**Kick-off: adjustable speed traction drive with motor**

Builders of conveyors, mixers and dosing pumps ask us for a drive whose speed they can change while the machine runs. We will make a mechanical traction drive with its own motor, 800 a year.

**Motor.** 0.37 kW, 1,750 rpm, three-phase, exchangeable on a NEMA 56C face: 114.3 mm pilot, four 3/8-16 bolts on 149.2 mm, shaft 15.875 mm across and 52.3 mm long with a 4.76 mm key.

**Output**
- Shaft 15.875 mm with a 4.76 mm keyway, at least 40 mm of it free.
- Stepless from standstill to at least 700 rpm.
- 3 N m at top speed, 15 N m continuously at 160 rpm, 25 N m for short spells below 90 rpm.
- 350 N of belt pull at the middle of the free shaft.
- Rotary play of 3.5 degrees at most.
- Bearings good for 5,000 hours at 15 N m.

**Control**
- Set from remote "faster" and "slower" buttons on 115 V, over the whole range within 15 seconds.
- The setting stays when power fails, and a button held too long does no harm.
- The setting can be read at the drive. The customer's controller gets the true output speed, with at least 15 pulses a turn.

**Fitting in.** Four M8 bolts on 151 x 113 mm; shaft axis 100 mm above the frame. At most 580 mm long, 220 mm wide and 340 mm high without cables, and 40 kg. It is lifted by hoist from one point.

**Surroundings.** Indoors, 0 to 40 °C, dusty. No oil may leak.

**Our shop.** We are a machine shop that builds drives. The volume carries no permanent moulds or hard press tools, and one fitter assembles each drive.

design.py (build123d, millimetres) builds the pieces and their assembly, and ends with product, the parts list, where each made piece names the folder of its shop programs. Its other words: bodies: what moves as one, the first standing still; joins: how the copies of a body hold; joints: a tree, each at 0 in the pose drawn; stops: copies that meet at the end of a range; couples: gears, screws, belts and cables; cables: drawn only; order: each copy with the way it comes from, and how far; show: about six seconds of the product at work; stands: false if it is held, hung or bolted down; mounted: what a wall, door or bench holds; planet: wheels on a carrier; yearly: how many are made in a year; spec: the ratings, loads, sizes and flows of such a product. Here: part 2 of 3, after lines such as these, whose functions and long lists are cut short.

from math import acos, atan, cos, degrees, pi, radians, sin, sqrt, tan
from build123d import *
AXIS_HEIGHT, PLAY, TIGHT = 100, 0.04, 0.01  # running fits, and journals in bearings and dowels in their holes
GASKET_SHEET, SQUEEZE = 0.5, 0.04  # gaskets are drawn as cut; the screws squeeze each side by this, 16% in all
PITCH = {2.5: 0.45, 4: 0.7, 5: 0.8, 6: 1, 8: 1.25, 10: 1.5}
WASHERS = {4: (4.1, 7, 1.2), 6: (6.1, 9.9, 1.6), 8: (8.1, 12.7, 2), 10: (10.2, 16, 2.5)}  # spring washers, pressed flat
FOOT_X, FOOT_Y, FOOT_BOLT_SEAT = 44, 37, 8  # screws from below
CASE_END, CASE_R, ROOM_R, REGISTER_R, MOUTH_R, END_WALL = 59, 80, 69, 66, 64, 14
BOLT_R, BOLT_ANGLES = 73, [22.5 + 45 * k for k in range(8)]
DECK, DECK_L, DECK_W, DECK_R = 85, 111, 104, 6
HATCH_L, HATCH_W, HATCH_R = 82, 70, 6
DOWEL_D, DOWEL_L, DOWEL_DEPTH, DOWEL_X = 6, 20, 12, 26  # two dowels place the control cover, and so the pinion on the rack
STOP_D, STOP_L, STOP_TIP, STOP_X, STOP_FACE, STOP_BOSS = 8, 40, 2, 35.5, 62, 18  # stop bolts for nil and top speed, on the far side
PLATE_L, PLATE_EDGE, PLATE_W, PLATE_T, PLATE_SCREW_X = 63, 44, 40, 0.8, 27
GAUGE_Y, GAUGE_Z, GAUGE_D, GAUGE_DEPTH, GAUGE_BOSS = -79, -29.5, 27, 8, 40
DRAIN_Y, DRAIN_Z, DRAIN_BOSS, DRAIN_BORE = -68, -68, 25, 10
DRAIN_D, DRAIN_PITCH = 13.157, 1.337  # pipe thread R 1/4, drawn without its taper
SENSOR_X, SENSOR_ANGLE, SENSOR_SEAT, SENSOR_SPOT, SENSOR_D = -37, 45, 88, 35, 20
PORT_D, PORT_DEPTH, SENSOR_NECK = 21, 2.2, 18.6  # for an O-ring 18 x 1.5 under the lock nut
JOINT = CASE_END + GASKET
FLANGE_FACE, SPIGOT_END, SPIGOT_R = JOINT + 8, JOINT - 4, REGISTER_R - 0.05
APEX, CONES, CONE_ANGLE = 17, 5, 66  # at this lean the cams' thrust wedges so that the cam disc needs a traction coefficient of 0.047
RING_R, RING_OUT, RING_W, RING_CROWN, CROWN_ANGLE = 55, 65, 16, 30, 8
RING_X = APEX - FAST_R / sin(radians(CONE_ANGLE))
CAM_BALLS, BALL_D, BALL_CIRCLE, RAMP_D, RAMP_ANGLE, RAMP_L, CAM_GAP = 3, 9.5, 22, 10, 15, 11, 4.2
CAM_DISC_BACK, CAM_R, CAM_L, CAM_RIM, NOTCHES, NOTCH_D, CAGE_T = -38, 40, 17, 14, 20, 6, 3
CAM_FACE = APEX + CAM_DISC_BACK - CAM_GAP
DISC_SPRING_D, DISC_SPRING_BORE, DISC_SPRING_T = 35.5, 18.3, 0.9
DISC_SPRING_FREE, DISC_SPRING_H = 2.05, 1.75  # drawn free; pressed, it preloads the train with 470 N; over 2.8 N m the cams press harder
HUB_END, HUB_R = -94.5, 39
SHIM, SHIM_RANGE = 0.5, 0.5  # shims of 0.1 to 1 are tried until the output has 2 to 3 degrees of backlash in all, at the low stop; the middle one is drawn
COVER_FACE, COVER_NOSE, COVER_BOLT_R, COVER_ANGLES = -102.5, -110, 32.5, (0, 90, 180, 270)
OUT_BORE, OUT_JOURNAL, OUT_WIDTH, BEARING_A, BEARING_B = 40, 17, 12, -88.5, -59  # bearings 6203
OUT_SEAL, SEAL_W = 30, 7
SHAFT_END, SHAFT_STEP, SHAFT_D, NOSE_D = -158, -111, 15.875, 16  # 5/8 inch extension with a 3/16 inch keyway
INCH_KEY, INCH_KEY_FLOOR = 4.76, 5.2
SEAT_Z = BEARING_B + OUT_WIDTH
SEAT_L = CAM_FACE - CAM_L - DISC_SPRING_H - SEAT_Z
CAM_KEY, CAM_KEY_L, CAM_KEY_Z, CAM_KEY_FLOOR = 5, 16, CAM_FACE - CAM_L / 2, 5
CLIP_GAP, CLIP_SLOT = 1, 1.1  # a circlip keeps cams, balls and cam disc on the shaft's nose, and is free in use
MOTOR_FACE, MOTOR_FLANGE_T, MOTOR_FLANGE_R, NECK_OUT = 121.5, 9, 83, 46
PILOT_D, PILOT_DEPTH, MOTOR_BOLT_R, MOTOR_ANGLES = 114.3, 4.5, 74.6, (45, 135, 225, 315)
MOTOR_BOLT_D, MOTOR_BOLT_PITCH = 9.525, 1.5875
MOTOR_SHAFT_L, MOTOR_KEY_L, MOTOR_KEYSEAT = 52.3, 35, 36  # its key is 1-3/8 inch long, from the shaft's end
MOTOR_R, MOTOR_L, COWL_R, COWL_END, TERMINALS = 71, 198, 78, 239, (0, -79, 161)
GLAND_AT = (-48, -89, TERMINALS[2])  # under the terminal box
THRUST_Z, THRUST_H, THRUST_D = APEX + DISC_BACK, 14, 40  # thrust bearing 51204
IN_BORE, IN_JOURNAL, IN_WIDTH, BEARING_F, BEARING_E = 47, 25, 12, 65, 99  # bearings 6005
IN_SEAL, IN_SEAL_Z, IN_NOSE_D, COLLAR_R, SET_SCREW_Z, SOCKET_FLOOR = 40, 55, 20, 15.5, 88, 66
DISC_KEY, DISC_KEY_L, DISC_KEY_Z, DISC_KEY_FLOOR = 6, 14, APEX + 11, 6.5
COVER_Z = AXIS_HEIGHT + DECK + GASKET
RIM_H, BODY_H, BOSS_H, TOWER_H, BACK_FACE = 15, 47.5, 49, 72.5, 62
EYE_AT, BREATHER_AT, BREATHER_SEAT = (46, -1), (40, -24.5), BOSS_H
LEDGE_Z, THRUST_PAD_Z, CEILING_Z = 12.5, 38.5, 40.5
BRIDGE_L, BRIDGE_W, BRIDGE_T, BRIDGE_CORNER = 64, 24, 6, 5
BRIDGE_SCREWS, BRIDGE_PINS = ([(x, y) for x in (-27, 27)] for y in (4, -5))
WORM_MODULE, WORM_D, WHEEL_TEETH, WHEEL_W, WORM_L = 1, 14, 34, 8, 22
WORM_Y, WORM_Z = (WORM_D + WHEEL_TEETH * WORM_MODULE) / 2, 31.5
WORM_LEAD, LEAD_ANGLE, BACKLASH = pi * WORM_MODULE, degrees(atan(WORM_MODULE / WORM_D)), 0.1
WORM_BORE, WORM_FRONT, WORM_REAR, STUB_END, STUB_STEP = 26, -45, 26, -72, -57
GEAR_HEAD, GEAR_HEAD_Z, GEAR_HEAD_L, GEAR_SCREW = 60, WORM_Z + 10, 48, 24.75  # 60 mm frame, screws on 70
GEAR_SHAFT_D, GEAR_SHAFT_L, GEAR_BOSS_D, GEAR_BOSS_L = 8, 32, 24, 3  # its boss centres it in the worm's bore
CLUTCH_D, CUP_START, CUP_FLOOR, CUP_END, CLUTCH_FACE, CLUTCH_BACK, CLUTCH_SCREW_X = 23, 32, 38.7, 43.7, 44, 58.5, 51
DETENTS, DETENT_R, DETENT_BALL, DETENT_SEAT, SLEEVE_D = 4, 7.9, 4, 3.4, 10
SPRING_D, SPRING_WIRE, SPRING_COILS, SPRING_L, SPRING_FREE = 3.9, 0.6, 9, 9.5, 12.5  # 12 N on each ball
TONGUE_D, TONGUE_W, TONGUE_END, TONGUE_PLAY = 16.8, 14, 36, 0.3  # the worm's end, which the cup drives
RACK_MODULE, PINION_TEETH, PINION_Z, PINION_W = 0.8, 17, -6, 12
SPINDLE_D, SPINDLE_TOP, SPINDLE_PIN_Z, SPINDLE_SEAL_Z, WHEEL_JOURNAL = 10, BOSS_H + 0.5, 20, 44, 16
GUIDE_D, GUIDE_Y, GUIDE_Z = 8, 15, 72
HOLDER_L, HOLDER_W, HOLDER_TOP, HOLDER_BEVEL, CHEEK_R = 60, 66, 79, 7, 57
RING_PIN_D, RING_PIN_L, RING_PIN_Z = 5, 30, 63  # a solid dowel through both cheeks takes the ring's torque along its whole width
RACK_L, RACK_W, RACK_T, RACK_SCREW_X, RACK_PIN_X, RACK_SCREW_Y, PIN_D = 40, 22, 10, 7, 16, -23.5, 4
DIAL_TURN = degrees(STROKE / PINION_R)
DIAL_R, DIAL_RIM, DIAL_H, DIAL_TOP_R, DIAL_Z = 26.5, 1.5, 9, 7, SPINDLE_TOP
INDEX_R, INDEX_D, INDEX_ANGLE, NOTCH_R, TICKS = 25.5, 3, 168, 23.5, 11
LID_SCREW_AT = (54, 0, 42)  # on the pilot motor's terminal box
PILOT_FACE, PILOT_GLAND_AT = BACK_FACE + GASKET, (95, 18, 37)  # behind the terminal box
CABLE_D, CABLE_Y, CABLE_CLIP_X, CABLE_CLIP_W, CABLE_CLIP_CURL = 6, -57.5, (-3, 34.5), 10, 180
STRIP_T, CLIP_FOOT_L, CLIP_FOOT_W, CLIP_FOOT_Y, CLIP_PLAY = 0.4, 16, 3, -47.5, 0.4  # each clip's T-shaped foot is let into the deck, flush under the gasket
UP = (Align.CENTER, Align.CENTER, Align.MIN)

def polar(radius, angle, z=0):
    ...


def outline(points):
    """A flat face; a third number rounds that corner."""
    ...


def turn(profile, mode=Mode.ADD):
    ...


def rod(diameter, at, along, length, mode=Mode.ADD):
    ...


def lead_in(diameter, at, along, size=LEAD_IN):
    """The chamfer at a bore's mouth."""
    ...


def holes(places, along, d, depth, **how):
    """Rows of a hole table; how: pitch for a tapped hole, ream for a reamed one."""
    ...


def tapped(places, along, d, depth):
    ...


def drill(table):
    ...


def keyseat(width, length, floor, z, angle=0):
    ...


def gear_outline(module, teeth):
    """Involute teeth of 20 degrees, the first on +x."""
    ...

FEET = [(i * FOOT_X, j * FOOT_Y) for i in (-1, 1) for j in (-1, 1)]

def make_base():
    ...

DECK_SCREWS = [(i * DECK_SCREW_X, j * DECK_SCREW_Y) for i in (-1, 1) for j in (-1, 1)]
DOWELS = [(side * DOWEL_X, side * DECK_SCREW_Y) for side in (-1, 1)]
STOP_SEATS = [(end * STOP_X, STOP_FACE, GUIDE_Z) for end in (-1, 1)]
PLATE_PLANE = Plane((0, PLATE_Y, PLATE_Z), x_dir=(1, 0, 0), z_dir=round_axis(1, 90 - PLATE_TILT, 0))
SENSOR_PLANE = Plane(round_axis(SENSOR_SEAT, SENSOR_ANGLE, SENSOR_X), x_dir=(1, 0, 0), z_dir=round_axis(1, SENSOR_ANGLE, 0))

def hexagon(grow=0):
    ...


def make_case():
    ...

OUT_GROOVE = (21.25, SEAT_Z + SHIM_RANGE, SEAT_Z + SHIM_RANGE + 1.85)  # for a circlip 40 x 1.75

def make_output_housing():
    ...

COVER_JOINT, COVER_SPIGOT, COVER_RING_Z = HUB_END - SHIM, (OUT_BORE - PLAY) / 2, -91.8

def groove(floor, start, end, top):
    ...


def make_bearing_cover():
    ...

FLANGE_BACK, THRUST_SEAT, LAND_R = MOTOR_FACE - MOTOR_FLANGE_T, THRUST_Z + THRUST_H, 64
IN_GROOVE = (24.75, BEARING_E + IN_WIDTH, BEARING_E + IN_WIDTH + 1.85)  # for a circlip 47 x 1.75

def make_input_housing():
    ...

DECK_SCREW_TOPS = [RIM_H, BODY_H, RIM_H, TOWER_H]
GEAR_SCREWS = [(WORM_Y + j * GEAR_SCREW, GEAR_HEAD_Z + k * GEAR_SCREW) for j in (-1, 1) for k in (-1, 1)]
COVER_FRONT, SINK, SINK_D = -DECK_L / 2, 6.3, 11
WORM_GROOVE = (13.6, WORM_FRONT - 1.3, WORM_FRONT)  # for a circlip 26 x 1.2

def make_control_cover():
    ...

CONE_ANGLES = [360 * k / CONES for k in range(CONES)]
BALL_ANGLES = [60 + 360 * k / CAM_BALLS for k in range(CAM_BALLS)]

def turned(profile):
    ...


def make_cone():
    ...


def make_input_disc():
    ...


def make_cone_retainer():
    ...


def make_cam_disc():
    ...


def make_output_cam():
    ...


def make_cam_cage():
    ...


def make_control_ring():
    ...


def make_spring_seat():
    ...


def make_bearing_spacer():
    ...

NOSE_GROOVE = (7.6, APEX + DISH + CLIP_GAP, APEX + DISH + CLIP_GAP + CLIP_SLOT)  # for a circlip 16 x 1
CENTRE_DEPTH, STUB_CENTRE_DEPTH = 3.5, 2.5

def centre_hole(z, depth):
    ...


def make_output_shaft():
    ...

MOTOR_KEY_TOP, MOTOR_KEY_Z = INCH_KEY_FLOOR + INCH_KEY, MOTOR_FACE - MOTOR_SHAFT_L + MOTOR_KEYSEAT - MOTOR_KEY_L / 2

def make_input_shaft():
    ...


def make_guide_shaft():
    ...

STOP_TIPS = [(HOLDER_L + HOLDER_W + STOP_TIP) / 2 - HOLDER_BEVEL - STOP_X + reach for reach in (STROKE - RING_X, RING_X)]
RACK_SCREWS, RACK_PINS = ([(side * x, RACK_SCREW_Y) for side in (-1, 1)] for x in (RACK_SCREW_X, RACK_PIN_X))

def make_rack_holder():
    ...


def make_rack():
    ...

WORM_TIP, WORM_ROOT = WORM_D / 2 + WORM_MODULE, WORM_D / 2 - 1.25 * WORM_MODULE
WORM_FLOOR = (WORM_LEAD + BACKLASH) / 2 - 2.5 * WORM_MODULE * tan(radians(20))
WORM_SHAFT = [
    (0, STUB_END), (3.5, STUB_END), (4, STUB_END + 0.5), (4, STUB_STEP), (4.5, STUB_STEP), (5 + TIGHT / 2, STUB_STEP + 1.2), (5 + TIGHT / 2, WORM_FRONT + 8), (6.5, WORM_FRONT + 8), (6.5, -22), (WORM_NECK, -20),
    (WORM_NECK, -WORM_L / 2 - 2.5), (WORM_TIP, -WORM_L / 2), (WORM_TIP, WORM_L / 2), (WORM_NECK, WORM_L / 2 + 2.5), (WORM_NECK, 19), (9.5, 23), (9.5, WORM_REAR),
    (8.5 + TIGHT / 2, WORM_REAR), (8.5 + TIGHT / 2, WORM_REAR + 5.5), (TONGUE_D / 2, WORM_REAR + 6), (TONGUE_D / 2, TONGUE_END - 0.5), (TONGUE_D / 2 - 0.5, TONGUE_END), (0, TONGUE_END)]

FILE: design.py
WORM_START, TONGUE_START = WORM_LEAD / 4 - 5 * WORM_LEAD, CUP_START - 0.5
WORM_SOCKET_D, WORM_SOCKET_L = GEAR_SHAFT_D + 1, 7  # clears the tip of the gear head's shaft

def make_worm_shaft():
    mouth = WORM_FLOOR / 2 + (WORM_TIP + 0.2 - WORM_ROOT) * tan(radians(20))
    section = Plane.XZ * outline([(WORM_ROOT, -WORM_FLOOR / 2), (WORM_TIP + 0.2, -mouth), (WORM_TIP + 0.2, mouth), (WORM_ROOT, WORM_FLOOR / 2)])
    one_turn = sweep(section, Helix(WORM_LEAD, WORM_LEAD, WORM_D / 2), is_frenet=True)
    with BuildPart() as shaft:
        turn(WORM_SHAFT)
        for k in range(10):
            add(Pos(0, 0, WORM_START + k * WORM_LEAD) * one_turn, mode=Mode.SUBTRACT)
        centre_hole(STUB_END, STUB_CENTRE_DEPTH)
        rod(WORM_SOCKET_D, (0, 0, TONGUE_END), (0, 0, -1), WORM_SOCKET_L, Mode.SUBTRACT)
        with Locations(*[(0, side * TONGUE_W, TONGUE_START) for side in (-1, 1)]):
            Box(2 * TONGUE_D, TONGUE_W, TONGUE_END - TONGUE_START, align=UP, mode=Mode.SUBTRACT)
    return shaft.part


DETENT_ANGLES = [45 + 360 * k / DETENTS for k in range(DETENTS)]
DETENT_X = CUP_END - DETENT_SEAT / 2 + DETENT_BALL / sqrt(2)  # a ball in its seat of 90 degrees
SPRING_X = DETENT_X + sqrt(DETENT_BALL ** 2 - (SPRING_D - 2 * SPRING_WIRE) ** 2) / 2  # it nests in the spring's end
CUP_BORE, SLEEVE_END = SLEEVE_D + 0.2, CUP_FLOOR - 2
CLUTCH_CUP = [(CUP_BORE / 2, CUP_START), (CLUTCH_D / 2, CUP_START), (CLUTCH_D / 2, CUP_END), (CUP_BORE / 2, CUP_END)]
CLUTCH_HUB = [(GEAR_SHAFT_D / 2, SLEEVE_END), (SLEEVE_D / 2, SLEEVE_END), (SLEEVE_D / 2, CLUTCH_FACE), (CLUTCH_D / 2, CLUTCH_FACE), (CLUTCH_D / 2, CLUTCH_BACK), (GEAR_SHAFT_D / 2, CLUTCH_BACK)]
SLEEVE_GROOVE = (4.8, CUP_FLOOR - CLIP_SLOT, CUP_FLOOR)  # for a circlip 10 x 1
CUP_RELIEF = (9, SLEEVE_END, CUP_FLOOR)  # the circlip's lugs go round in this recess while the clutch slips
HUB_HOLES = [
    *holes([polar(DETENT_R, a, CLUTCH_FACE) for a in DETENT_ANGLES], (0, 0, 1), DETENT_BALL + 0.1, SPRING_X + SPRING_L - CLUTCH_FACE),
    *tapped([(0, CLUTCH_D / 2, CLUTCH_SCREW_X)], (0, -1, 0), 4, 10)]


def make_clutch_hub():
    with BuildPart() as hub:
        turn(CLUTCH_HUB)
        groove(*SLEEVE_GROOVE, SLEEVE_D)
        drill(HUB_HOLES)
    return hub.part


def make_clutch_cup():
    with BuildPart() as cup:
        turn(CLUTCH_CUP)
        with Locations((0, 0, CUP_START)):  # takes the worm's tongue
            Box(2 * CLUTCH_D, TONGUE_W + TONGUE_PLAY, CUP_FLOOR - CUP_START, align=UP, mode=Mode.SUBTRACT)
        groove(*CUP_RELIEF, CUP_BORE / 2)
        for angle in DETENT_ANGLES:  # the balls' seats
            lead_in(0, polar(DETENT_R, angle, CUP_END), (0, 0, -1), DETENT_SEAT / 2)
    return cup.part


def make_clutch_spring():
    return tube(SPRING_D - 2 * SPRING_WIRE, SPRING_D, SPRING_L)


WHEEL_TIP, WHEEL_HUB, WHEEL_TOP = (WHEEL_TEETH / 2 + 1) * WORM_MODULE, 11, THRUST_PAD_Z - 0.25
WHEEL_FROM, WHEEL_TO, JOURNAL_R = WORM_Z - WHEEL_W / 2, WORM_Z + WHEEL_W / 2, (WHEEL_JOURNAL - PLAY) / 2
WORM_WHEEL = [(SPINDLE_D / 2, LEDGE_Z - BRIDGE_T), (JOURNAL_R - 0.5, LEDGE_Z - BRIDGE_T), (JOURNAL_R, LEDGE_Z - BRIDGE_T + 0.5), (JOURNAL_R, LEDGE_Z), (WHEEL_HUB, LEDGE_Z), (WHEEL_HUB, WHEEL_FROM),
              (WHEEL_TIP, WHEEL_FROM), (WHEEL_TIP, WHEEL_TO), (9, WHEEL_TO), (9, WHEEL_TOP), (SPINDLE_D / 2, WHEEL_TOP)]
WHEEL_HOLES = holes([(WHEEL_HUB, 0, SPINDLE_PIN_Z)], (-1, 0, 0), 3, 2 * WHEEL_HUB)
WHEEL_LEAD = pi * WHEEL_TEETH * WORM_D


def make_worm_wheel():
    # hobbed straight across at the worm's lead angle, without a throat
    twist = 360 * WHEEL_W / WHEEL_LEAD
    with BuildPart() as wheel:
        turn([(min(r, WHEEL_HUB + 1), z) for r, z in WORM_WHEEL])
        teeth = Pos(0, 0, WHEEL_FROM) * Rot(0, 0, -twist / 2) * gear_outline(WORM_MODULE, WHEEL_TEETH)
        add(Solid.extrude_linear_with_rotation(teeth, (0, 0, WHEEL_FROM), (0, 0, WHEEL_W), twist))
        rod(SPINDLE_D, (0, 0, 0), (0, 0, 1), THRUST_PAD_Z, Mode.SUBTRACT)
        drill(WHEEL_HOLES)
    return wheel.part


SPINDLE_R = (SPINDLE_D - PLAY) / 2

SPINDLE_GROOVE = (3.8, SPINDLE_SEAL_Z - 1, SPINDLE_SEAL_Z + 1)  # for an O-ring 7 x 1.5
SPINDLE_RELIEF_R = SPINDLE_D / 2 - 0.15  # above the O-ring it runs clear, so that it bears only once in the cover and once in the bridge
SPINDLE_HOLES = holes([(0, SPINDLE_R, SPINDLE_PIN_Z)], (0, -1, 0), 3, SPINDLE_D) + tapped([(0, 0, SPINDLE_TOP)], (0, 0, -1), 5, 11.5)


def make_dial_spindle():
    with BuildPart() as spindle:
        extrude(Pos(0, 0, PINION_Z) * gear_outline(RACK_MODULE, PINION_TEETH), PINION_W)
        rod(2 * SPINDLE_R, (0, 0, PINION_Z), (0, 0, 1), SPINDLE_TOP - PINION_Z)
        groove(*SPINDLE_GROOVE, SPINDLE_D)
        groove(SPINDLE_RELIEF_R, SPINDLE_SEAL_Z, SPINDLE_TOP, SPINDLE_D)
        drill(SPINDLE_HOLES)
    return spindle.part


BRIDGE_HOLES = [
    *holes([(0, 0, BRIDGE_T)], (0, 0, -1), WHEEL_JOURNAL, BRIDGE_T, ream=True),
    *holes([(x, y, BRIDGE_T) for x, y in BRIDGE_SCREWS], (0, 0, -1), 4.5, BRIDGE_T),
    *holes([(x, y, BRIDGE_T) for x, y in BRIDGE_PINS], (0, 0, -1), PIN_D, BRIDGE_T)]


def make_spindle_bridge():
    with BuildPart() as bridge:
        with BuildSketch():
            RectangleRounded(BRIDGE_L, BRIDGE_W, BRIDGE_CORNER)
        extrude(amount=BRIDGE_T)
        drill(BRIDGE_HOLES)
    return bridge.part


DIAL_BORE, DIAL_KNEE, DIAL_SLOPE = 5.5, 14, 32
dome = lambda r: DIAL_RIM + (NOTCH_R - r) * tan(radians(DIAL_SLOPE))
DIAL = [(DIAL_BORE / 2, DIAL_H), (DIAL_TOP_R, DIAL_H), (DIAL_KNEE, dome(DIAL_KNEE), 20), (NOTCH_R, DIAL_RIM), (DIAL_R, DIAL_RIM), (DIAL_R, 0), (DIAL_BORE / 2, 0)]
TICK_ANGLES = [INDEX_ANGLE + DIAL_TURN * k / (TICKS - 1) for k in range(TICKS)]
DIAL_NOTCH_W, TICK_D = 4, 1
TICK_ENDS = [(r, dome(r) + 0.3) for r in (NOTCH_R + 0.8, NOTCH_R - 3)]
NOTCH_ANGLES, NOTCH_RADII = (INDEX_ANGLE - 3, INDEX_ANGLE + DIAL_TURN + 3), (INDEX_R, DIAL_R + 0.5)


def make_dial():
    with BuildPart() as dial:
        turn(DIAL)
        with BuildSketch():
            for radius in NOTCH_RADII:
                SlotArc(Edge.make_circle(radius, start_angle=NOTCH_ANGLES[0], end_angle=NOTCH_ANGLES[1]), DIAL_NOTCH_W)
        extrude(amount=DIAL_H, mode=Mode.SUBTRACT)
        for angle in TICK_ANGLES:
            start, end = (Vector(polar(r, angle, z)) for r, z in TICK_ENDS)
            rod(TICK_D, start, end - start, (end - start).length, Mode.SUBTRACT)
            with Locations(end):
                Sphere(TICK_D / 2 + 0.002, mode=Mode.SUBTRACT)
    return dial.part


# ---------------------------------------------------------------- flat pieces

CASE_GASKET_HOLES = [polar(BOLT_R, a)[:2] for a in BOLT_ANGLES]
SHIM_HOLES = [polar(COVER_BOLT_R, a)[:2] for a in COVER_ANGLES]
PLATE_OUTLINE, PLATE_HOLE = [(*p, 1.5) for p in hexagon()], 2.7
corners = lambda x0, x1, y, radius: [(x1, -y, radius), (x1, y, radius), (x0, y, radius), (x0, -y, radius)]
COVER_GASKET, GASKET_WINDOW = corners(-54.5, 54.5, DECK_W / 2, DECK_R), corners(-HATCH_L / 2, HATCH_L / 2 + 4, HATCH_W / 2, HATCH_R)
COVER_GASKET_HOLES = DECK_SCREWS + DOWELS
PILOT_GASKET = corners(-GEAR_HEAD / 2, GEAR_HEAD / 2, GEAR_HEAD / 2, 4)  # shuts the clutch chamber
PILOT_GASKET_HOLES = [(WORM_Z - GEAR_HEAD_Z, 0, GEAR_BOSS_D + 0.6), *[(z - GEAR_HEAD_Z, y - WORM_Y, 4.4) for y, z in GEAR_SCREWS]]


def flat_ring(bore, outside, places, thickness):
    with BuildPart() as ring:
        with BuildSketch():
            Circle(outside / 2)
            Circle(bore / 2, mode=Mode.SUBTRACT)
            with Locations(*places):
                Circle(6.6 / 2, mode=Mode.SUBTRACT)
        extrude(amount=thickness)
    return ring.part


def make_case_gasket():
    return flat_ring(2 * REGISTER_R + 0.4, 2 * CASE_R, CASE_GASKET_HOLES, GASKET_SHEET)


def make_shim():
    return flat_ring(OUT_BORE + 0.4, 2 * HUB_R, SHIM_HOLES, SHIM)


def make_cover_gasket():
    with BuildPart() as gasket:
        with BuildSketch():
            add(outline(COVER_GASKET))
            add(outline(GASKET_WINDOW), mode=Mode.SUBTRACT)
            with Locations(*COVER_GASKET_HOLES):
                Circle(6.6 / 2, mode=Mode.SUBTRACT)
        extrude(amount=GASKET_SHEET)
    return gasket.part


def make_pilot_gasket():
    with BuildPart() as gasket:
        with BuildSketch():
            add(outline(PILOT_GASKET))
            for x, y, diameter in PILOT_GASKET_HOLES:
                with Locations((x, y)):
                    Circle(diameter / 2, mode=Mode.SUBTRACT)
        extrude(amount=GASKET_SHEET)
    return gasket.part


def make_nameplate():
    with BuildPart() as plate:
        with BuildSketch():
            add(outline(PLATE_OUTLINE))
            with GridLocations(2 * PLATE_SCREW_X, 0, 2, 1):
                Circle(PLATE_HOLE / 2, mode=Mode.SUBTRACT)
        extrude(amount=PLATE_T)
    return plate.part


def clip_outline(reach):
    half, foot, toe = CABLE_CLIP_W / 2, (CLIP_FOOT_L - CLIP_PLAY) / 2, (CLIP_FOOT_W - CLIP_PLAY) / 2
    side = [(half, reach), (half, CLIP_FOOT_Y - toe), (foot, CLIP_FOOT_Y - toe, toe - 0.1), (foot, CLIP_FOOT_Y + toe, toe - 0.1)]
    return [*side, *[(-x, *rest) for x, *rest in side[::-1]]]


def make_cable_clip():
    with BuildPart() as clip:
        with BuildSketch():
            add(outline(clip_outline(CABLE_Y)))
        extrude(amount=STRIP_T)
        revolve(clip.faces().group_by(Axis.Y)[0], Axis((0, CABLE_Y, -CABLE_D / 2), (1, 0, 0)), CABLE_CLIP_CURL)
    return clip.part


# ---------------------------------------------------------------- bought parts

def tube(bore, outside, length):
    return turned([(bore / 2, 0), (outside / 2, 0), (outside / 2, length), (bore / 2, length)])


def rounded_box(length, width, height, radius):
    with BuildPart() as box:
        Box(length, width, height)
        fillet(box.edges(), radius)
    return box.part


def make_bearing(bore, outside, width):
    split_d = bore + 0.32 * (outside - bore)
    return tube(bore, split_d, width), tube(split_d + 0.1, outside, width)


def make_thrust_washer(bore):
    with BuildPart() as washer:
        add(tube(bore, THRUST_D, 4.8))
        with Locations((0, 0, THRUST_H / 2 + 0.14)):
            Torus(15, 4.13, mode=Mode.SUBTRACT)
    return washer.part


def make_thrust_balls():
    with BuildPart() as balls:
        add(Pos(0, 0, -1.4) * tube(20.8, 39.2, 2.8))
        with PolarLocations(15, 10):
            Sphere(3.97)
    return balls.part


def make_seal(shaft, bore):
    """Drawn free, into its bore and onto its shaft; the air side lies on z = 0."""
    r, out = shaft / 2, bore / 2 + 0.12
    return turned([(r + 1.5, 0), (r + 3, 0), (r + 3.5, 0.6), (out - 2.5, 0.6), (out - 2, 0), (out - 0.5, 0), (out, 0.7), (out, SEAL_W), (out - 1.6, SEAL_W), (out - 1.6, 2),
                   (r + 2.4, 2), (r + 2.4, 6.6), (r + 1.6, 6.6), (r - 0.3, 5), (r + 1.4, 2)])


def make_circlip(groove_d, width, thickness, gap):
    with BuildPart() as clip:
        add(tube(groove_d - 2 * width, groove_d, thickness))
        with Locations((0, -groove_d / 2)):
            Box(gap, groove_d, 3 * thickness, mode=Mode.SUBTRACT)
    return clip.part


def make_shaft_circlip(groove_d, width, lug, gap):
    with BuildPart() as clip:
        with BuildSketch():
            Circle(groove_d / 2 + width)
            with Locations((-groove_d / 2, 0)):
                RectangleRounded(2 * lug, gap + 2 * lug, 1)
                Rectangle(groove_d, gap, mode=Mode.SUBTRACT)
            Circle(groove_d / 2, mode=Mode.SUBTRACT)
        extrude(amount=1)
    return clip.part


def make_dowel(d, length):
    r = (d + TIGHT) / 2  # m6
    return turned([(0, 0), (0.45 * d, 0), (r, 0.2 * d), (r, length, 0.08 * d), (0, length)])


def make_spring_washer(size):
    bore, outside, thickness = WASHERS[size]
    with BuildPart() as washer:
        add(tube(bore, outside, thickness))
        with Locations(Location((outside / 2, 0, thickness / 2), (30, 0, 0))):
            Box(outside / 2, 0.3, 4 * thickness, mode=Mode.SUBTRACT)
    return washer.part


def make_hex_bolt(d, length, flats, head):
    with BuildPart() as bolt:
        with BuildSketch():
            RegularPolygon(flats / 2, 6, major_radius=False)
        extrude(amount=head)
        turn([(0, 0), (flats, 0), (flats, head - 0.29 * flats), (flats / 2, head), (0, head)], Mode.INTERSECT)
        rod(d, (0, 0, 0), (0, 0, -1), length)
    return bolt.part


def make_nut(d, flats, height):
    with BuildPart() as nut:
        with BuildSketch():
            RegularPolygon(flats / 2, 6, major_radius=False)
            Circle(d / 2, mode=Mode.SUBTRACT)
        extrude(amount=height)
    return nut.part


def make_socket_screw(d, length, head_d, key):
    """Without a head it is a set screw."""
    top = d if head_d else 0
    with BuildPart() as screw:
        rod(d, (0, 0, 0), (0, 0, -1), length)
        if head_d:
            turn([(0, 0), (head_d / 2, 0), (head_d / 2, top - 0.5), (head_d / 2 - 0.5, top), (0, top)])
        with BuildSketch(Plane.XY.offset(top)):
            RegularPolygon(key / 2, 6, major_radius=False)
        extrude(amount=-0.55 * d, mode=Mode.SUBTRACT)
    return screw.part


def make_stop_bolt():
    with BuildPart() as bolt:
        add(make_socket_screw(STOP_D, STOP_L, 0, 4))
        turn([(STOP_TIP / 2, -STOP_L), (STOP_D, -STOP_L), (STOP_D, -STOP_L + STOP_D - STOP_TIP / 2)], Mode.SUBTRACT)
    return bolt.part


def make_spring_pin(d, length):
    """As it sits in its hole, from z = 0 down."""
    wall, taper = 0.2 * d, {3: 0.6, 4: 0.75}[d]
    with BuildPart() as pin:
        with Locations((0, 0, -length / 2)):
            Cylinder(d / 2, length)
            chamfer(pin.edges().filter_by(GeomType.CIRCLE), taper, wall / 2)
            Cylinder(d / 2 - wall, length, mode=Mode.SUBTRACT)
        with Locations((0, -d / 2, -length / 2)):
            Box(0.12 * d, d, length, mode=Mode.SUBTRACT)
    return pin.part


def make_key(width, length):
    with BuildPart() as key:
        with BuildSketch():
            SlotOverall(length, width)
        extrude(amount=width)
        chamfer(key.edges().filter_by(Plane.XY), 0.3)
    return key.part


def make_disc_spring():
    bore, rim = DISC_SPRING_BORE / 2, DISC_SPRING_D / 2
    return turned([(bore, 0), (rim, DISC_SPRING_FREE - DISC_SPRING_T), (rim, DISC_SPRING_FREE), (bore, DISC_SPRING_T)])


def make_motor():
    with BuildPart() as motor:
        seams = [p for z in (37, MOTOR_L - 10) for p in ((MOTOR_R, z - 0.4), (MOTOR_R - 0.5, z), (MOTOR_R, z + 0.4))]
        turn([(SHAFT_D / 2 + 0.03, -3.2), (PILOT_D / 2, -3.2), (PILOT_D / 2, 0), (MOTOR_R, 0), *seams, (MOTOR_R, MOTOR_L + 12), (COWL_R - 1, MOTOR_L + 12), (COWL_R - 1, MOTOR_L),
              (COWL_R, MOTOR_L), (COWL_R, COWL_END, 17), (0, COWL_END), (0, 60), (SHAFT_D / 2 + 0.03, 60)])
        for angle in MOTOR_ANGLES:  # each lug stands in a shallow pocket
            with Locations(Location(polar(MOTOR_R, angle), angle)):
                Box(6, 26, 30, align=UP, mode=Mode.SUBTRACT)
            extrude(Rot(0, 0, angle) * outline([(60, -11), (82.5, -9, 7), (82.5, 9, 7), (60, 11)]), 27, taper=3)
            rod(9, polar(MOTOR_R - 1.5, angle + 8, MOTOR_L - 18), (0, 0, 1), 22)
            rod(MOTOR_BOLT_D, polar(MOTOR_BOLT_R, angle), (0, 0, 1), 18, Mode.SUBTRACT)
        for angle in (5, 120, 240):  # the cowl's screws, each in a dimple
            with Locations(Plane(polar(COWL_R - 3.5, angle, MOTOR_L + 8), z_dir=polar(1, angle))):
                with Locations((0, 0, -4)):
                    Cylinder(7.5, 4, align=UP)
                Cone(6, 13, 4, align=UP, mode=Mode.SUBTRACT)
                add(make_hex_bolt(4, 2, 7, 3))
        with BuildSketch(Plane.XY.offset(COWL_END)):  # the fan's air inlet
            with PolarLocations(41, 20):
                SlotOverall(34, 5)
        extrude(amount=-8, mode=Mode.SUBTRACT)
        add(Pos(TERMINALS) * rounded_box(96, 56, 68, 6))
        rod(16, GLAND_AT, (1, 0, 0), 12, Mode.SUBTRACT)
    return motor.part


def make_gland(d, cable, flats, height):
    cap = 0.56 * flats
    with BuildPart() as gland:
        turn([(cable / 2, -8), (d / 2, -8), (d / 2, 5.5), (cap, 5.5), (cap, height - 6), (d / 2, height), (cable / 2, height)])
        add(make_nut(cable, flats, 3.5))
    return gland.part


def make_motor_shaft():
    with BuildPart() as shaft:
        rod(SHAFT_D, (0, 0, -MOTOR_SHAFT_L), (0, 0, 1), 112)
        keyseat(INCH_KEY, 2 * MOTOR_KEYSEAT, INCH_KEY_FLOOR, -MOTOR_SHAFT_L)
    return shaft.part


def make_pilot_motor():
    """Gear head, motor, capacitor box and terminal box; the origin is the middle of the mounting face."""
    with BuildPart() as motor:
        for start, length in ((0, GEAR_HEAD_L - 5.3), (GEAR_HEAD_L - 5, 5)):
            with BuildSketch(Plane.YZ.offset(start)):
                RectangleRounded(GEAR_HEAD, GEAR_HEAD, 4)
            extrude(amount=length)
        rod(GEAR_HEAD - 1, (10, 0, 0), (1, 0, 0), 103)
        add(Pos(80, -39, 0) * rounded_box(72, 20, 48, 3.5))
        with Locations((80, -26, 0)):
            Box(58, 12, 36)
        extrude(Plane.YZ.offset(57) * outline([(-18, 20), (18, 20), (18, 56.5), (12, 60.5), (-12, 60.5), (-18, 56.5)]), 52, dir=(1, 0, 0))
        extrude(Plane.YZ.offset(51) * outline([(-17, 20), (16, 20), (16, 42), (-17, 42)]), 63, dir=(1, 0, 0))
        extrude(Plane.YZ.offset(51) * outline([(5, 40), (16, 40), (16, 45), (9, 53), (5, 46)]), 7, dir=(1, 0, 0))
        rod(2.5, LID_SCREW_AT, (0, 0, -1), 8, Mode.SUBTRACT)
        rod(12, PILOT_GLAND_AT, (0, -1, 0), 12, Mode.SUBTRACT)
        rod(GEAR_BOSS_D - PLAY, (0, 0, WORM_Z - GEAR_HEAD_Z), (-1, 0, 0), GEAR_BOSS_L)
        rod(GEAR_SHAFT_D + 0.06, (20, 0, WORM_Z - GEAR_HEAD_Z), (-1, 0, 0), 20 + GEAR_BOSS_L, Mode.SUBTRACT)
        for y, z in GEAR_SCREWS:
            rod(4.5, (0, y - WORM_Y, z - GEAR_HEAD_Z), (1, 0, 0), GEAR_HEAD_L, Mode.SUBTRACT)
    return motor.part


def make_pilot_shaft():
    with BuildPart() as shaft:
        rod(GEAR_SHAFT_D, (0, 0, -GEAR_SHAFT_L), (0, 0, 1), GEAR_SHAFT_L + 19.9)
        with Locations((0, 4, -GEAR_SHAFT_L)):
            Box(8, 1, 25, align=UP, mode=Mode.SUBTRACT)
    return shaft.part


def make_pan_screw(d, length):
    with BuildPart() as screw:
        turn([(0, -length), (d / 2, -length), (d / 2, 0), (d, 0), (d, 0.84 * d, 0.45 * d), (0, 0.84 * d)])
        with Locations(*[Location((0, 0, 0.84 * d), angle) for angle in (0, 90)]):
            Box(1.1 * d, 0.2 * d, d, mode=Mode.SUBTRACT)
    return screw.part


def make_sensor():
    tip = CAM_R + 0.8 - SENSOR_SEAT
    with BuildPart() as sensor:
        turn([(0, tip), (5, tip), (5, -19), (SENSOR_D / 2, -19), (SENSOR_D / 2, 11), (9, 12), (5, 12), (5, 6), (0, 6)])
        groove(SENSOR_NECK / 2, -PORT_DEPTH - 1, 1, SENSOR_D)
        with Locations(Location(polar(SENSOR_D / 2, 250, 12), 250)):  # marks how the Hall elements lie
            Box(5, 2, 3, mode=Mode.SUBTRACT)
    return sensor.part


def make_sensor_boot():
    return turned([(0, 6), (5.15, 6), (5.15, 12), (7, 12), (6.5, 14.5), (4.5, 15), (4, 18), (0, 18)])


def make_lock_nut():
    with BuildPart() as nut:
        turn([(SENSOR_D / 2, 0), (16, 0), (16, 4), (13.5, 6), (SENSOR_D / 2, 6)])
        with PolarLocations(16, 4, 15):
            Box(4, 4, 14, mode=Mode.SUBTRACT)
    return nut.part


def make_gauge():
    with BuildPart() as gauge:
        turn([(0, -GAUGE_DEPTH), (GAUGE_D / 2 - 1.2, -GAUGE_DEPTH), (GAUGE_D / 2 - 1.2, 0.5, 0.5), (9.5, 0.5), (9.5, -4), (0, -4)])
        for radius, angle, d in ((0, 0, 3), *[(6.5, 90 * k, 3.5) for k in range(4)]):
            rod(d, polar(radius, angle, -GAUGE_DEPTH), (0, 0, 1), GAUGE_DEPTH, Mode.SUBTRACT)
    return gauge.part


def make_gauge_sleeve():
    return Pos(0, 0, -GAUGE_DEPTH) * tube(GAUGE_D - 2.4, GAUGE_D + 0.4, GAUGE_DEPTH)


def make_gauge_window():
    return turned([(0, -2), (9.5, -2), (9.5, -0.5), (0, -0.5)])


def make_drain_plug():
    with BuildPart() as plug:
        turn([(0, -9), (DRAIN_D / 2, -9), (DRAIN_D / 2, 2), (0, 2)])
        with Locations(Location((0, 0, 2), (0, 0, 25))):
            Box(9, 9, 7, align=UP)
    return plug.part


def make_breather():
    with BuildPart() as cap:
        turn([(0, -12), (5, -12), (5, 0), (11.5, 0), (11.5, 9, 0.5), (10.5, 9), (10, 8), (0, 8)])
        rod(5, (0, 0, -12), (0, 0, 1), 18, Mode.SUBTRACT)
        rod(2, (0, 0, 4), (0, 1, 0), 12, Mode.SUBTRACT)
    return cap.part


def make_eye_bolt():
    with BuildPart() as eye:
        turn([(0, -17), (5, -17), (5, 0), (10, 0), (9.5, 6), (5, 9), (0, 9)])
        with Locations((0, 0, 20.5)):
            Torus(16.5, 4, rotation=(0, 90, 0))
    return eye.part


def make_rubber_plug():
    return turned([(0, -8), (4.7, -8), (5.5, -6), (5.5, 0), (7, 0), (7, 2), (0, 2)])


def along(x, y=0, z=AXIS_HEIGHT, way=1):
    """A piece's z along the drive, its x upward."""
    return Plane((x, y, z), x_dir=(0, 0, 1), z_dir=(way, 0, 0)).location


def cone_place(angle):
    return along(APEX) * Rot(0, 0, angle) * Pos(RING_R, 0, 0) * Rot(0, CONE_ANGLE, 0)


if __name__ == "__main__":
    CASE, COVER, WORM = Pos(0, 0, AXIS_HEIGHT), Pos(0, 0, COVER_Z), lambda x, way=1: along(x, WORM_Y, COVER_Z + WORM_Z, way)
    HOLDER, SENSOR, PLATE = Pos(RING_X, 0, AXIS_HEIGHT), CASE * SENSOR_PLANE.location, CASE * PLATE_PLANE.location
    GAUGE, DRAIN = (Location((0, y, AXIS_HEIGHT + z), (90, 0, 0)) for y, z in ((GAUGE_Y, GAUGE_Z), (DRAIN_Y, DRAIN_Z)))
    bolt_seats = [*[along(way * FLANGE_FACE, way=way) * Pos(polar(BOLT_R, a)) for way in (-1, 1) for a in BOLT_ANGLES],
                  *[along(COVER_FACE, way=-1) * Pos(polar(COVER_BOLT_R, a)) for a in COVER_ANGLES]]
    motor_seats = [along(FLANGE_BACK, way=-1) * Pos(polar(MOTOR_BOLT_R, a)) for a in MOTOR_ANGLES]

    deck_seats = [COVER * Pos(x, y, top - SINK) for (x, y), top in zip(DECK_SCREWS, DECK_SCREW_TOPS)]
    foot_seats = [Location((x, y, FOOT_BOLT_SEAT), (180, 0, 0)) for x, y in FEET]
    rack_seats = [HOLDER * Pos(x, y, HOLDER_TOP + RACK_T) for x, y in RACK_SCREWS]
    bridge_seats = [COVER * Location((x, y, LEDGE_Z - BRIDGE_T), (180, 0, 0)) for x, y in BRIDGE_SCREWS]
    cone, guide, gasket, clip, spring = make_cone(), make_guide_shaft(), make_case_gasket(), make_cable_clip(), make_clutch_spring()
    (out_inner, out_outer), (in_inner, in_outer) = make_bearing(OUT_JOURNAL, OUT_BORE, OUT_WIDTH), make_bearing(IN_JOURNAL, IN_BORE, IN_WIDTH)
    (front_inner, front_outer), (rear_inner, rear_outer) = make_bearing(10, WORM_BORE, 8), make_bearing(17, WORM_BORE, 5)
    bolt, foot_bolt, motor_bolt = make_hex_bolt(6, 20, 10, 4), make_hex_bolt(8, 20, 13, 5.3), make_hex_bolt(MOTOR_BOLT_D, 25.4, 14.3, 6)
    washer, over = {size: make_spring_washer(size) for size in WASHERS}, {size: Pos(0, 0, WASHERS[size][2]) for size in WASHERS}

    assembly = Compound(children=[
        Pos(0, 0, 0) * make_base(),  # Base-1
        CASE * make_case(),  # Case-1
        *[seat * washer[8] for seat in foot_seats],  # Foot washer
        *[seat * over[8] * foot_bolt for seat in foot_seats],  # Foot bolt
        *[along(x - SQUEEZE) * gasket for x in (-JOINT, CASE_END)],  # Case gasket
        along(0) * make_output_housing(),  # Output housing-1
        along(COVER_JOINT) * make_shim(),  # Shim-1
        along(0) * make_bearing_cover(),  # Bearing cover-1
        along(COVER_RING_Z) * Torus(19.2, 1),  # Cover O-ring-1
        along(COVER_NOSE + 1) * make_seal(OUT_JOURNAL, OUT_SEAL),  # Output seal-1
        along(0) * make_input_housing(),  # Input housing-1
        *[seat * washer[6] for seat in bolt_seats],  # Spring washer
        *[seat * over[6] * bolt for seat in bolt_seats],  # Bolt
        along(0) * make_output_shaft(),  # Output shaft-1
        *[along(x) * out_inner for x in (BEARING_A, BEARING_B)],  # Output bearing inner
        *[along(x) * out_outer for x in (BEARING_A, BEARING_B)],  # Output bearing outer
        along(BEARING_A + OUT_WIDTH) * make_bearing_spacer(),  # Bearing spacer-1
        along(OUT_GROOVE[1]) * make_circlip(2 * OUT_GROOVE[0], 3.9, 1.75, 6.5),  # Output circlip-1
        along(SEAT_Z) * make_spring_seat(),  # Spring seat-1
        along(SEAT_Z + SEAT_L + (DISC_SPRING_H - DISC_SPRING_FREE) / 2) * make_disc_spring(),  # Disc spring-1
        along(CAM_KEY_Z) * Location((CAM_KEY_FLOOR, 0, 0), (0, 90, 0)) * make_key(CAM_KEY, CAM_KEY_L),  # Cam key-1
        along(CAM_FACE) * make_output_cam(),  # Output cam-1
        along(CAM_FACE + (CAM_GAP - CAGE_T) / 2) * make_cam_cage(),  # Cam cage-1
        *[along(CAM_FACE + CAM_GAP / 2) * Pos(polar(BALL_CIRCLE, a)) * Sphere(BALL_D / 2) for a in BALL_ANGLES],  # Cam ball
        along(APEX) * make_cam_disc(),  # Cam disc-1
        along(NOSE_GROOVE[1]) * make_shaft_circlip(2 * NOSE_GROOVE[0], 2.2, 3, 3.3),  # Cam circlip-1
        along(APEX) * make_cone_retainer(),  # Cone retainer-1
        *[cone_place(a) * cone for a in CONE_ANGLES],  # Cone
        along(RING_X) * make_control_ring(),  # Control ring-1
        along(APEX) * make_input_disc(),  # Input disc-1
        along(0) * make_input_shaft(),  # Input shaft-1
        along(DISC_KEY_Z) * Location((DISC_KEY_FLOOR, 0, 0), (0, 90, 0)) * make_key(DISC_KEY, DISC_KEY_L),  # Disc key-1
        along(THRUST_Z) * make_thrust_washer(IN_NOSE_D),  # Thrust shaft washer-1
        along(THRUST_Z + THRUST_H / 2) * make_thrust_balls(),  # Thrust balls-1
        along(THRUST_SEAT, way=-1) * make_thrust_washer(22),  # Thrust housing washer-1
        along(IN_SEAL_Z + SEAL_W, way=-1) * make_seal(IN_JOURNAL, IN_SEAL),  # Input seal-1
        *[along(x) * in_inner for x in (BEARING_F, BEARING_E)],  # Input bearing inner
        *[along(x) * in_outer for x in (BEARING_F, BEARING_E)],  # Input bearing outer
        along(IN_GROOVE[1]) * make_circlip(2 * IN_GROOVE[0], 4.4, 1.75, 7.3),  # Input circlip-1
        along(SET_SCREW_Z) * Location((MOTOR_KEY_TOP + 6, 0, 0), (0, 90, 0)) * make_socket_screw(5, 6, 0, 2.5),  # Motor set screw-1
        Location((SET_SCREW_Z, NECK_OUT, AXIS_HEIGHT), (-90, 0, 0)) * make_rubber_plug(),  # Rubber plug-1
        along(MOTOR_FACE) * make_motor(),  # Motor-1
        along(MOTOR_FACE) * Location(GLAND_AT, (0, -90, 0)) * make_gland(16, 9, 19, 25),  # Cable gland-1
        along(MOTOR_FACE) * make_motor_shaft(),  # Motor shaft-1
        along(MOTOR_KEY_Z) * Location((INCH_KEY_FLOOR, 0, 0), (0, 90, 0)) * make_key(INCH_KEY, MOTOR_KEY_L),  # Motor key-1
        *[seat * washer[10] for seat in motor_seats],  # Lock washer
        *[seat * over[10] * motor_bolt for seat in motor_seats],  # Motor bolt
        *[along(0, y, AXIS_HEIGHT + GUIDE_Z) * guide for y in (-GUIDE_Y, GUIDE_Y)],  # Guide shaft
        HOLDER * make_rack_holder(),  # Rack holder-1
        *[CASE * Location((x, tip + STOP_L, z), (-90, 0, 0)) * make_stop_bolt() for (x, _, z), tip in zip(STOP_SEATS, STOP_TIPS)],  # Stop bolt
        *[CASE * Location(at, (-90, 0, 0)) * make_nut(STOP_D, 13, 4) for at in STOP_SEATS],  # Stop nut
        HOLDER * along(RING_PIN_L / 2, 0, RING_PIN_Z, -1) * make_dowel(RING_PIN_D, RING_PIN_L),  # Ring pin-1
        HOLDER * Pos(0, 0, HOLDER_TOP) * make_rack(),  # Rack-1
        *[HOLDER * Pos(x, y, HOLDER_TOP + RACK_T) * make_spring_pin(PIN_D, 16) for x, y in RACK_PINS],  # Spring pin
        *[COVER * Location((x, y, LEDGE_Z - BRIDGE_T), (180, 0, 0)) * make_spring_pin(PIN_D, 16) for x, y in BRIDGE_PINS],  # Spring pin
        *[seat * washer[4] for seat in rack_seats + bridge_seats],  # Small washer
        *[seat * over[4] * make_socket_screw(4, 16, 7, 3) for seat in rack_seats],  # Rack screw
        CASE * Pos(0, 0, DECK - SQUEEZE) * make_cover_gasket(),  # Cover gasket-1
        *[CASE * Pos(x, 0, DECK - STRIP_T) * clip for x in CABLE_CLIP_X],  # Cable clip
        *[CASE * Pos(x, y, DECK - DOWEL_DEPTH) * make_dowel(DOWEL_D, DOWEL_L) for x, y in DOWELS],  # Cover dowel
        COVER * make_control_cover(),  # Control cover-1
        *[seat * make_socket_screw(6, 20, 10, 5) for seat in deck_seats[::2]],  # Cover screw
        deck_seats[1] * make_socket_screw(6, 50, 10, 5),  # Long cover screw-1
        deck_seats[3] * make_socket_screw(6, 75, 10, 5),  # Tower screw-1
        WORM(0) * make_worm_shaft(),  # Worm shaft-1
        WORM(WORM_FRONT) * front_inner,  # Front worm bearing inner-1
        WORM(WORM_FRONT) * front_outer,  # Front worm bearing outer-1
        WORM(WORM_REAR) * rear_inner,  # Rear worm bearing inner-1
        WORM(WORM_REAR) * rear_outer,  # Rear worm bearing outer-1
        WORM(WORM_FRONT, -1) * make_circlip(2 * WORM_GROOVE[0], 2.8, 1.2, 5.3),  # Worm circlip-1
        WORM(COVER_FRONT + 0.8) * make_seal(10, WORM_BORE),  # Worm seal-1
        WORM(0) * make_clutch_hub(),  # Clutch hub-1
        *[WORM(SPRING_X) * Pos(polar(DETENT_R, a)) * spring for a in DETENT_ANGLES],  # Clutch spring
        *[WORM(DETENT_X) * Pos(polar(DETENT_R, a)) * Sphere(DETENT_BALL / 2) for a in DETENT_ANGLES],  # Clutch ball
        WORM(0) * make_clutch_cup(),  # Clutch cup-1
        WORM(CUP_FLOOR - 1) * make_shaft_circlip(2 * SLEEVE_GROOVE[0], 1.8, 3, 2.5),  # Clutch circlip-1
        WORM(CLUTCH_SCREW_X) * Location((0, 9.5, 0), (-90, 0, 0)) * make_socket_screw(4, 6, 0, 2),  # Clutch set screw-1
        along(BACK_FACE - SQUEEZE, WORM_Y, COVER_Z + GEAR_HEAD_Z) * make_pilot_gasket(),  # Pilot gasket-1
        COVER * Pos(PILOT_FACE, WORM_Y, GEAR_HEAD_Z) * make_pilot_motor(),  # Pilot motor-1
        COVER * Pos(PILOT_FACE, WORM_Y, GEAR_HEAD_Z) * Location(PILOT_GLAND_AT, (-90, 0, 0)) * make_gland(12, CABLE_D, 15, 22),  # Pilot gland-1
        COVER * Pos(PILOT_FACE, WORM_Y, GEAR_HEAD_Z) * Pos(LID_SCREW_AT) * make_pan_screw(2.5, 6),  # Lid screw-1
        WORM(PILOT_FACE) * make_pilot_shaft(),  # Pilot shaft-1
        *[along(PILOT_FACE + GEAR_HEAD_L, y, COVER_Z + z) * make_socket_screw(4, 55, 7, 3) for y, z in GEAR_SCREWS],  # Pilot screw
        COVER * Rot(0, 0, -90) * make_dial_spindle(),  # Dial spindle-1
        COVER * Pos(0, 0, SPINDLE_SEAL_Z) * Torus(4.4, 0.75),  # Spindle O-ring-1
        COVER * make_worm_wheel(),  # Worm wheel-1
        along(10, 0, COVER_Z + SPINDLE_PIN_Z) * make_spring_pin(3, 20),  # Wheel pin-1
        COVER * Pos(0, 0, LEDGE_Z - BRIDGE_T) * make_spindle_bridge(),  # Spindle bridge-1
        *[seat * over[4] * make_socket_screw(4, 12, 7, 3) for seat in bridge_seats],  # Bridge screw
        COVER * Pos(0, 0, DIAL_Z) * make_dial(),  # Dial-1
        COVER * Pos(0, 0, DIAL_Z + DIAL_H) * tube(5.3, 10, 1),  # Dial washer-1
        COVER * Pos(0, 0, DIAL_Z + DIAL_H + 1) * make_hex_bolt(5, 20, 8, 3.5),  # Dial screw-1
        COVER * Pos(polar(INDEX_R, INDEX_ANGLE, BOSS_H + 2.5)) * make_spring_pin(INDEX_D, 10),  # Index pin-1
        COVER * Pos(*EYE_AT, TOWER_H) * washer[10],  # Lock washer-5
        COVER * Pos(*EYE_AT, TOWER_H) * over[10] * make_eye_bolt(),  # Eye bolt-1
        COVER * Pos(*BREATHER_AT, BREATHER_SEAT) * make_breather(),  # Breather-1
        SENSOR * make_sensor(),  # Sensor-1
        SENSOR * make_sensor_boot(),  # Sensor boot-1
        SENSOR * Pos(0, 0, -PORT_DEPTH / 2) * Torus((PORT_D + SENSOR_NECK) / 4, 0.75),  # Sensor O-ring-1
        SENSOR * make_lock_nut(),  # Lock nut-1
        GAUGE * make_gauge(),  # Oil gauge-1
        GAUGE * make_gauge_sleeve(),  # Gauge sleeve-1
        GAUGE * make_gauge_window(),  # Gauge window-1
        DRAIN * make_drain_plug(),  # Drain plug-1
        PLATE * make_nameplate(),  # Nameplate-1
        *[PLATE * Pos(x, 0, PLATE_T) * make_pan_screw(2.5, 6) for x in (-PLATE_SCREW_X, PLATE_SCREW_X)],  # Plate screw
    ])


PAINT, IRON, BEARING_STEEL = "#a0a2a5 paint", "cast iron", "bearing steel 100Cr6"
MADE = {
    **{name: (IRON, PAINT) for name in ("Base", "Case", "Output housing", "Bearing cover", "Input housing", "Control cover")},
    **{name: (BEARING_STEEL, "ground steel") for name in ("Cone", "Input disc", "Cam disc", "Control ring")},
    **{name: ("steel C45", "bright steel") for name in ("Output shaft", "Input shaft", "Worm shaft", "Guide shaft", "Rack", "Clutch cup", "Clutch hub", "Spring seat", "Bearing spacer")},
    **{name: ("mild steel S235", "steel") for name in ("Spindle bridge", "Cam cage")},
    **{name: ("card", "dark grey paper") for name in ("Case gasket", "Cover gasket", "Pilot gasket")},  # oil-proof fibre sheet
    **{name: ("case-hardening steel 16MnCr5", "ground steel") for name in ("Output cam", "Dial spindle")},
    "Cone retainer": (IRON, "cast iron"), "Rack holder": (IRON, "cast iron"),
    "Worm wheel": ("phosphor bronze", "bronze"), "Shim": ("steel DC01", "steel"), "Clutch spring": ("spring steel", "spring steel"),
    "Dial": ("aluminium 6061-T6", "aluminium"), "Nameplate": ("aluminium 5052-H32", "black paint"), "Cable clip": ("stainless steel 304", "stainless steel")}
STANDARD = {  # screws with no spring washer or lock nut go in with thread locker
    "Bolt": "ISO4017 M6x20", "Foot bolt": "ISO4017 M8x20", "Dial screw": "ISO4017 M5x20", "Dial washer": "ISO7089 M5", "Rack screw": "ISO4762 M4x16", "Bridge screw": "ISO4762 M4x12",
    "Pilot screw": "ISO4762 M4x55", "Plate screw": "ISO7045 M2.5x6", "Lid screw": "ISO7045 M2.5x6", "Cable gland": "GLAND M16", "Pilot gland": "GLAND M12",
    "Motor set screw": "ISO4026 M5x6", "Clutch set screw": "ISO4026 M4x6", "Stop nut": "ISO4035 M8",
    "Cam ball": "BALL 9.5", "Clutch ball": "BALL 4", "Cover O-ring": "ORING 36x2", "Spindle O-ring": "ORING 7x1.5", "Sensor O-ring": "ORING 18x1.5"}
BEARINGS = {"Output bearing": "6203 ZZ, 17 x 40 x 12", "Input bearing": "6005 ZZ, 25 x 47 x 12", "Front worm bearing": "6000 ZZ, 10 x 26 x 8", "Rear worm bearing": "6803 ZZ, 17 x 26 x 5"}


def bought(name, finish, material="steel C45", **more):
    return {"bought": name, "finish": finish, "material": material, **more}


def thread(male, d, pitch, start, end):
    return {"male": male, "d": d, "pitch": pitch, "from": start, "to": end}


def copies(name, count):
    return [f"{name}-{k + 1}" for k in range(count)]


def put(names, way, travel, **how):
    return {"put": names if isinstance(names, list) else [names], "from": way, "travel": travel, **how}


def group(name, first, *steps):
    return {"group": name, "steps": [{"put": first if isinstance(first, list) else [first]}, *steps]}


def rings(name, k=1):
    return [f"{name} inner-{k}", f"{name} outer-{k}"]


MOTOR = "induction motor NEMA 56C, 0.37 kW, 1750 rpm, 230/460 V, fan cooled"
PILOT = "reversible gear motor, 60 mm frame, 115 V 6 W, 50 rpm, 0.9 N m, shaft 8 x 32 with flat, boss 24 x 3, with thermal protector, capacitor and terminal box"

THRUST, PICKUP, GLASS = "thrust ball bearing 51204, 20 x 40 x 14", "Hall-effect speed pickup M20 x 1, reads down to standstill, with cable", "push-in oil sight glass 27"
FRONT, BACK, NEAR, FAR, ABOVE, BELOW = [-1, 0, 0], [1, 0, 0], [0, -1, 0], [0, 1, 0], [0, 0, 1], [0, 0, -1]
ON_AXIS = {"type": "hinge", "on": "frame", "at": [0, 0, AXIS_HEIGHT], "axis": BACK}
GLAND, PILOT_GLAND = (along(MOTOR_FACE) * Pos(GLAND_AT)).position, Vector(PILOT_FACE, WORM_Y, COVER_Z + GEAR_HEAD_Z) + PILOT_GLAND_AT
CONE_WAYS = [list(Plane(cone_place(a)).z_dir) for a in CONE_ANGLES]
SENSOR_WAY, PLATE_WAY, CABLE_Z = list(SENSOR_PLANE.z_dir), list(PLATE_PLANE.z_dir), AXIS_HEIGHT + DECK - STRIP_T - CABLE_D / 2

product = {
    "name": "Adjustable speed traction drive with motor",
    "yearly": 800,
    "pieces": {
        **{name: {"folder": name.lower().replace(" ", "_"), "material": material, "finish": finish} for name, (material, finish) in MADE.items()},
        **{name: {"bought": size} for name, size in STANDARD.items()},
        **{name: {"bought": f"ISO4762 M6x{length}", "finish": "blackened steel"} for name, length in (("Cover screw", 20), ("Long cover screw", 50), ("Tower screw", 75))},
        **{name: bought(f"slotted spring pin ISO 8752 {size}, heavy duty, {shear} kN", "blackened steel", "spring steel")
           for name, size, shear in (("Spring pin", "4 x 16", 11.24), ("Wheel pin", "3 x 20", 6.32), ("Index pin", "3 x 10", 6.32))},
        **{name: bought(f"hardened dowel pin {d} m6 x {length}, steel, ISO 8734", "ground steel", "hardened steel, 60 HRC")
           for name, d, length in (("Ring pin", RING_PIN_D, RING_PIN_L), ("Cover dowel", DOWEL_D, DOWEL_L))},
        **{f"{name} {ring}": bought(f"ball bearing {size}, shielded, greased for life", "ground steel", BEARING_STEEL) for name, size in BEARINGS.items() for ring in ("inner", "outer")},
        **{name: bought("spring lock washer M{}, DIN 7980, square section, {} x {} x {}".format(size, *WASHERS[size]), "zinc steel", "spring steel")
           for name, size in (("Small washer", 4), ("Spring washer", 6), ("Foot washer", 8), ("Lock washer", 10))},
        "Motor": bought(MOTOR, PAINT, "mild steel S235", grams=9000, threads=[
            thread(False, 16, 1.5, GLAND_AT, list(Vector(GLAND_AT) + (12, 0, 0))),
            *[thread(False, MOTOR_BOLT_D, MOTOR_BOLT_PITCH, polar(MOTOR_BOLT_R, a), polar(MOTOR_BOLT_R, a, 18)) for a in MOTOR_ANGLES]]),
        "Motor shaft": bought(MOTOR, "bright steel", grams=170),
        "Motor key": bought("parallel key 3/16 x 3/16 x 1-3/8 inch", "bright steel"),
        "Stop bolt": bought("socket set screw with cone point ISO 4027 M8 x 40, 45H", "blackened steel", "alloy steel 42CrMo4", threads=[thread(True, STOP_D, PITCH[STOP_D], [0, 0, 0], [0, 0, 3 - STOP_L])]),
        "Motor bolt": bought("hexagon bolt 3/8-16 UNC x 1 inch", "zinc steel", "bolt steel 23MnB4", threads=[thread(True, MOTOR_BOLT_D, MOTOR_BOLT_PITCH, [0, 0, 0], [0, 0, -25.4])]),
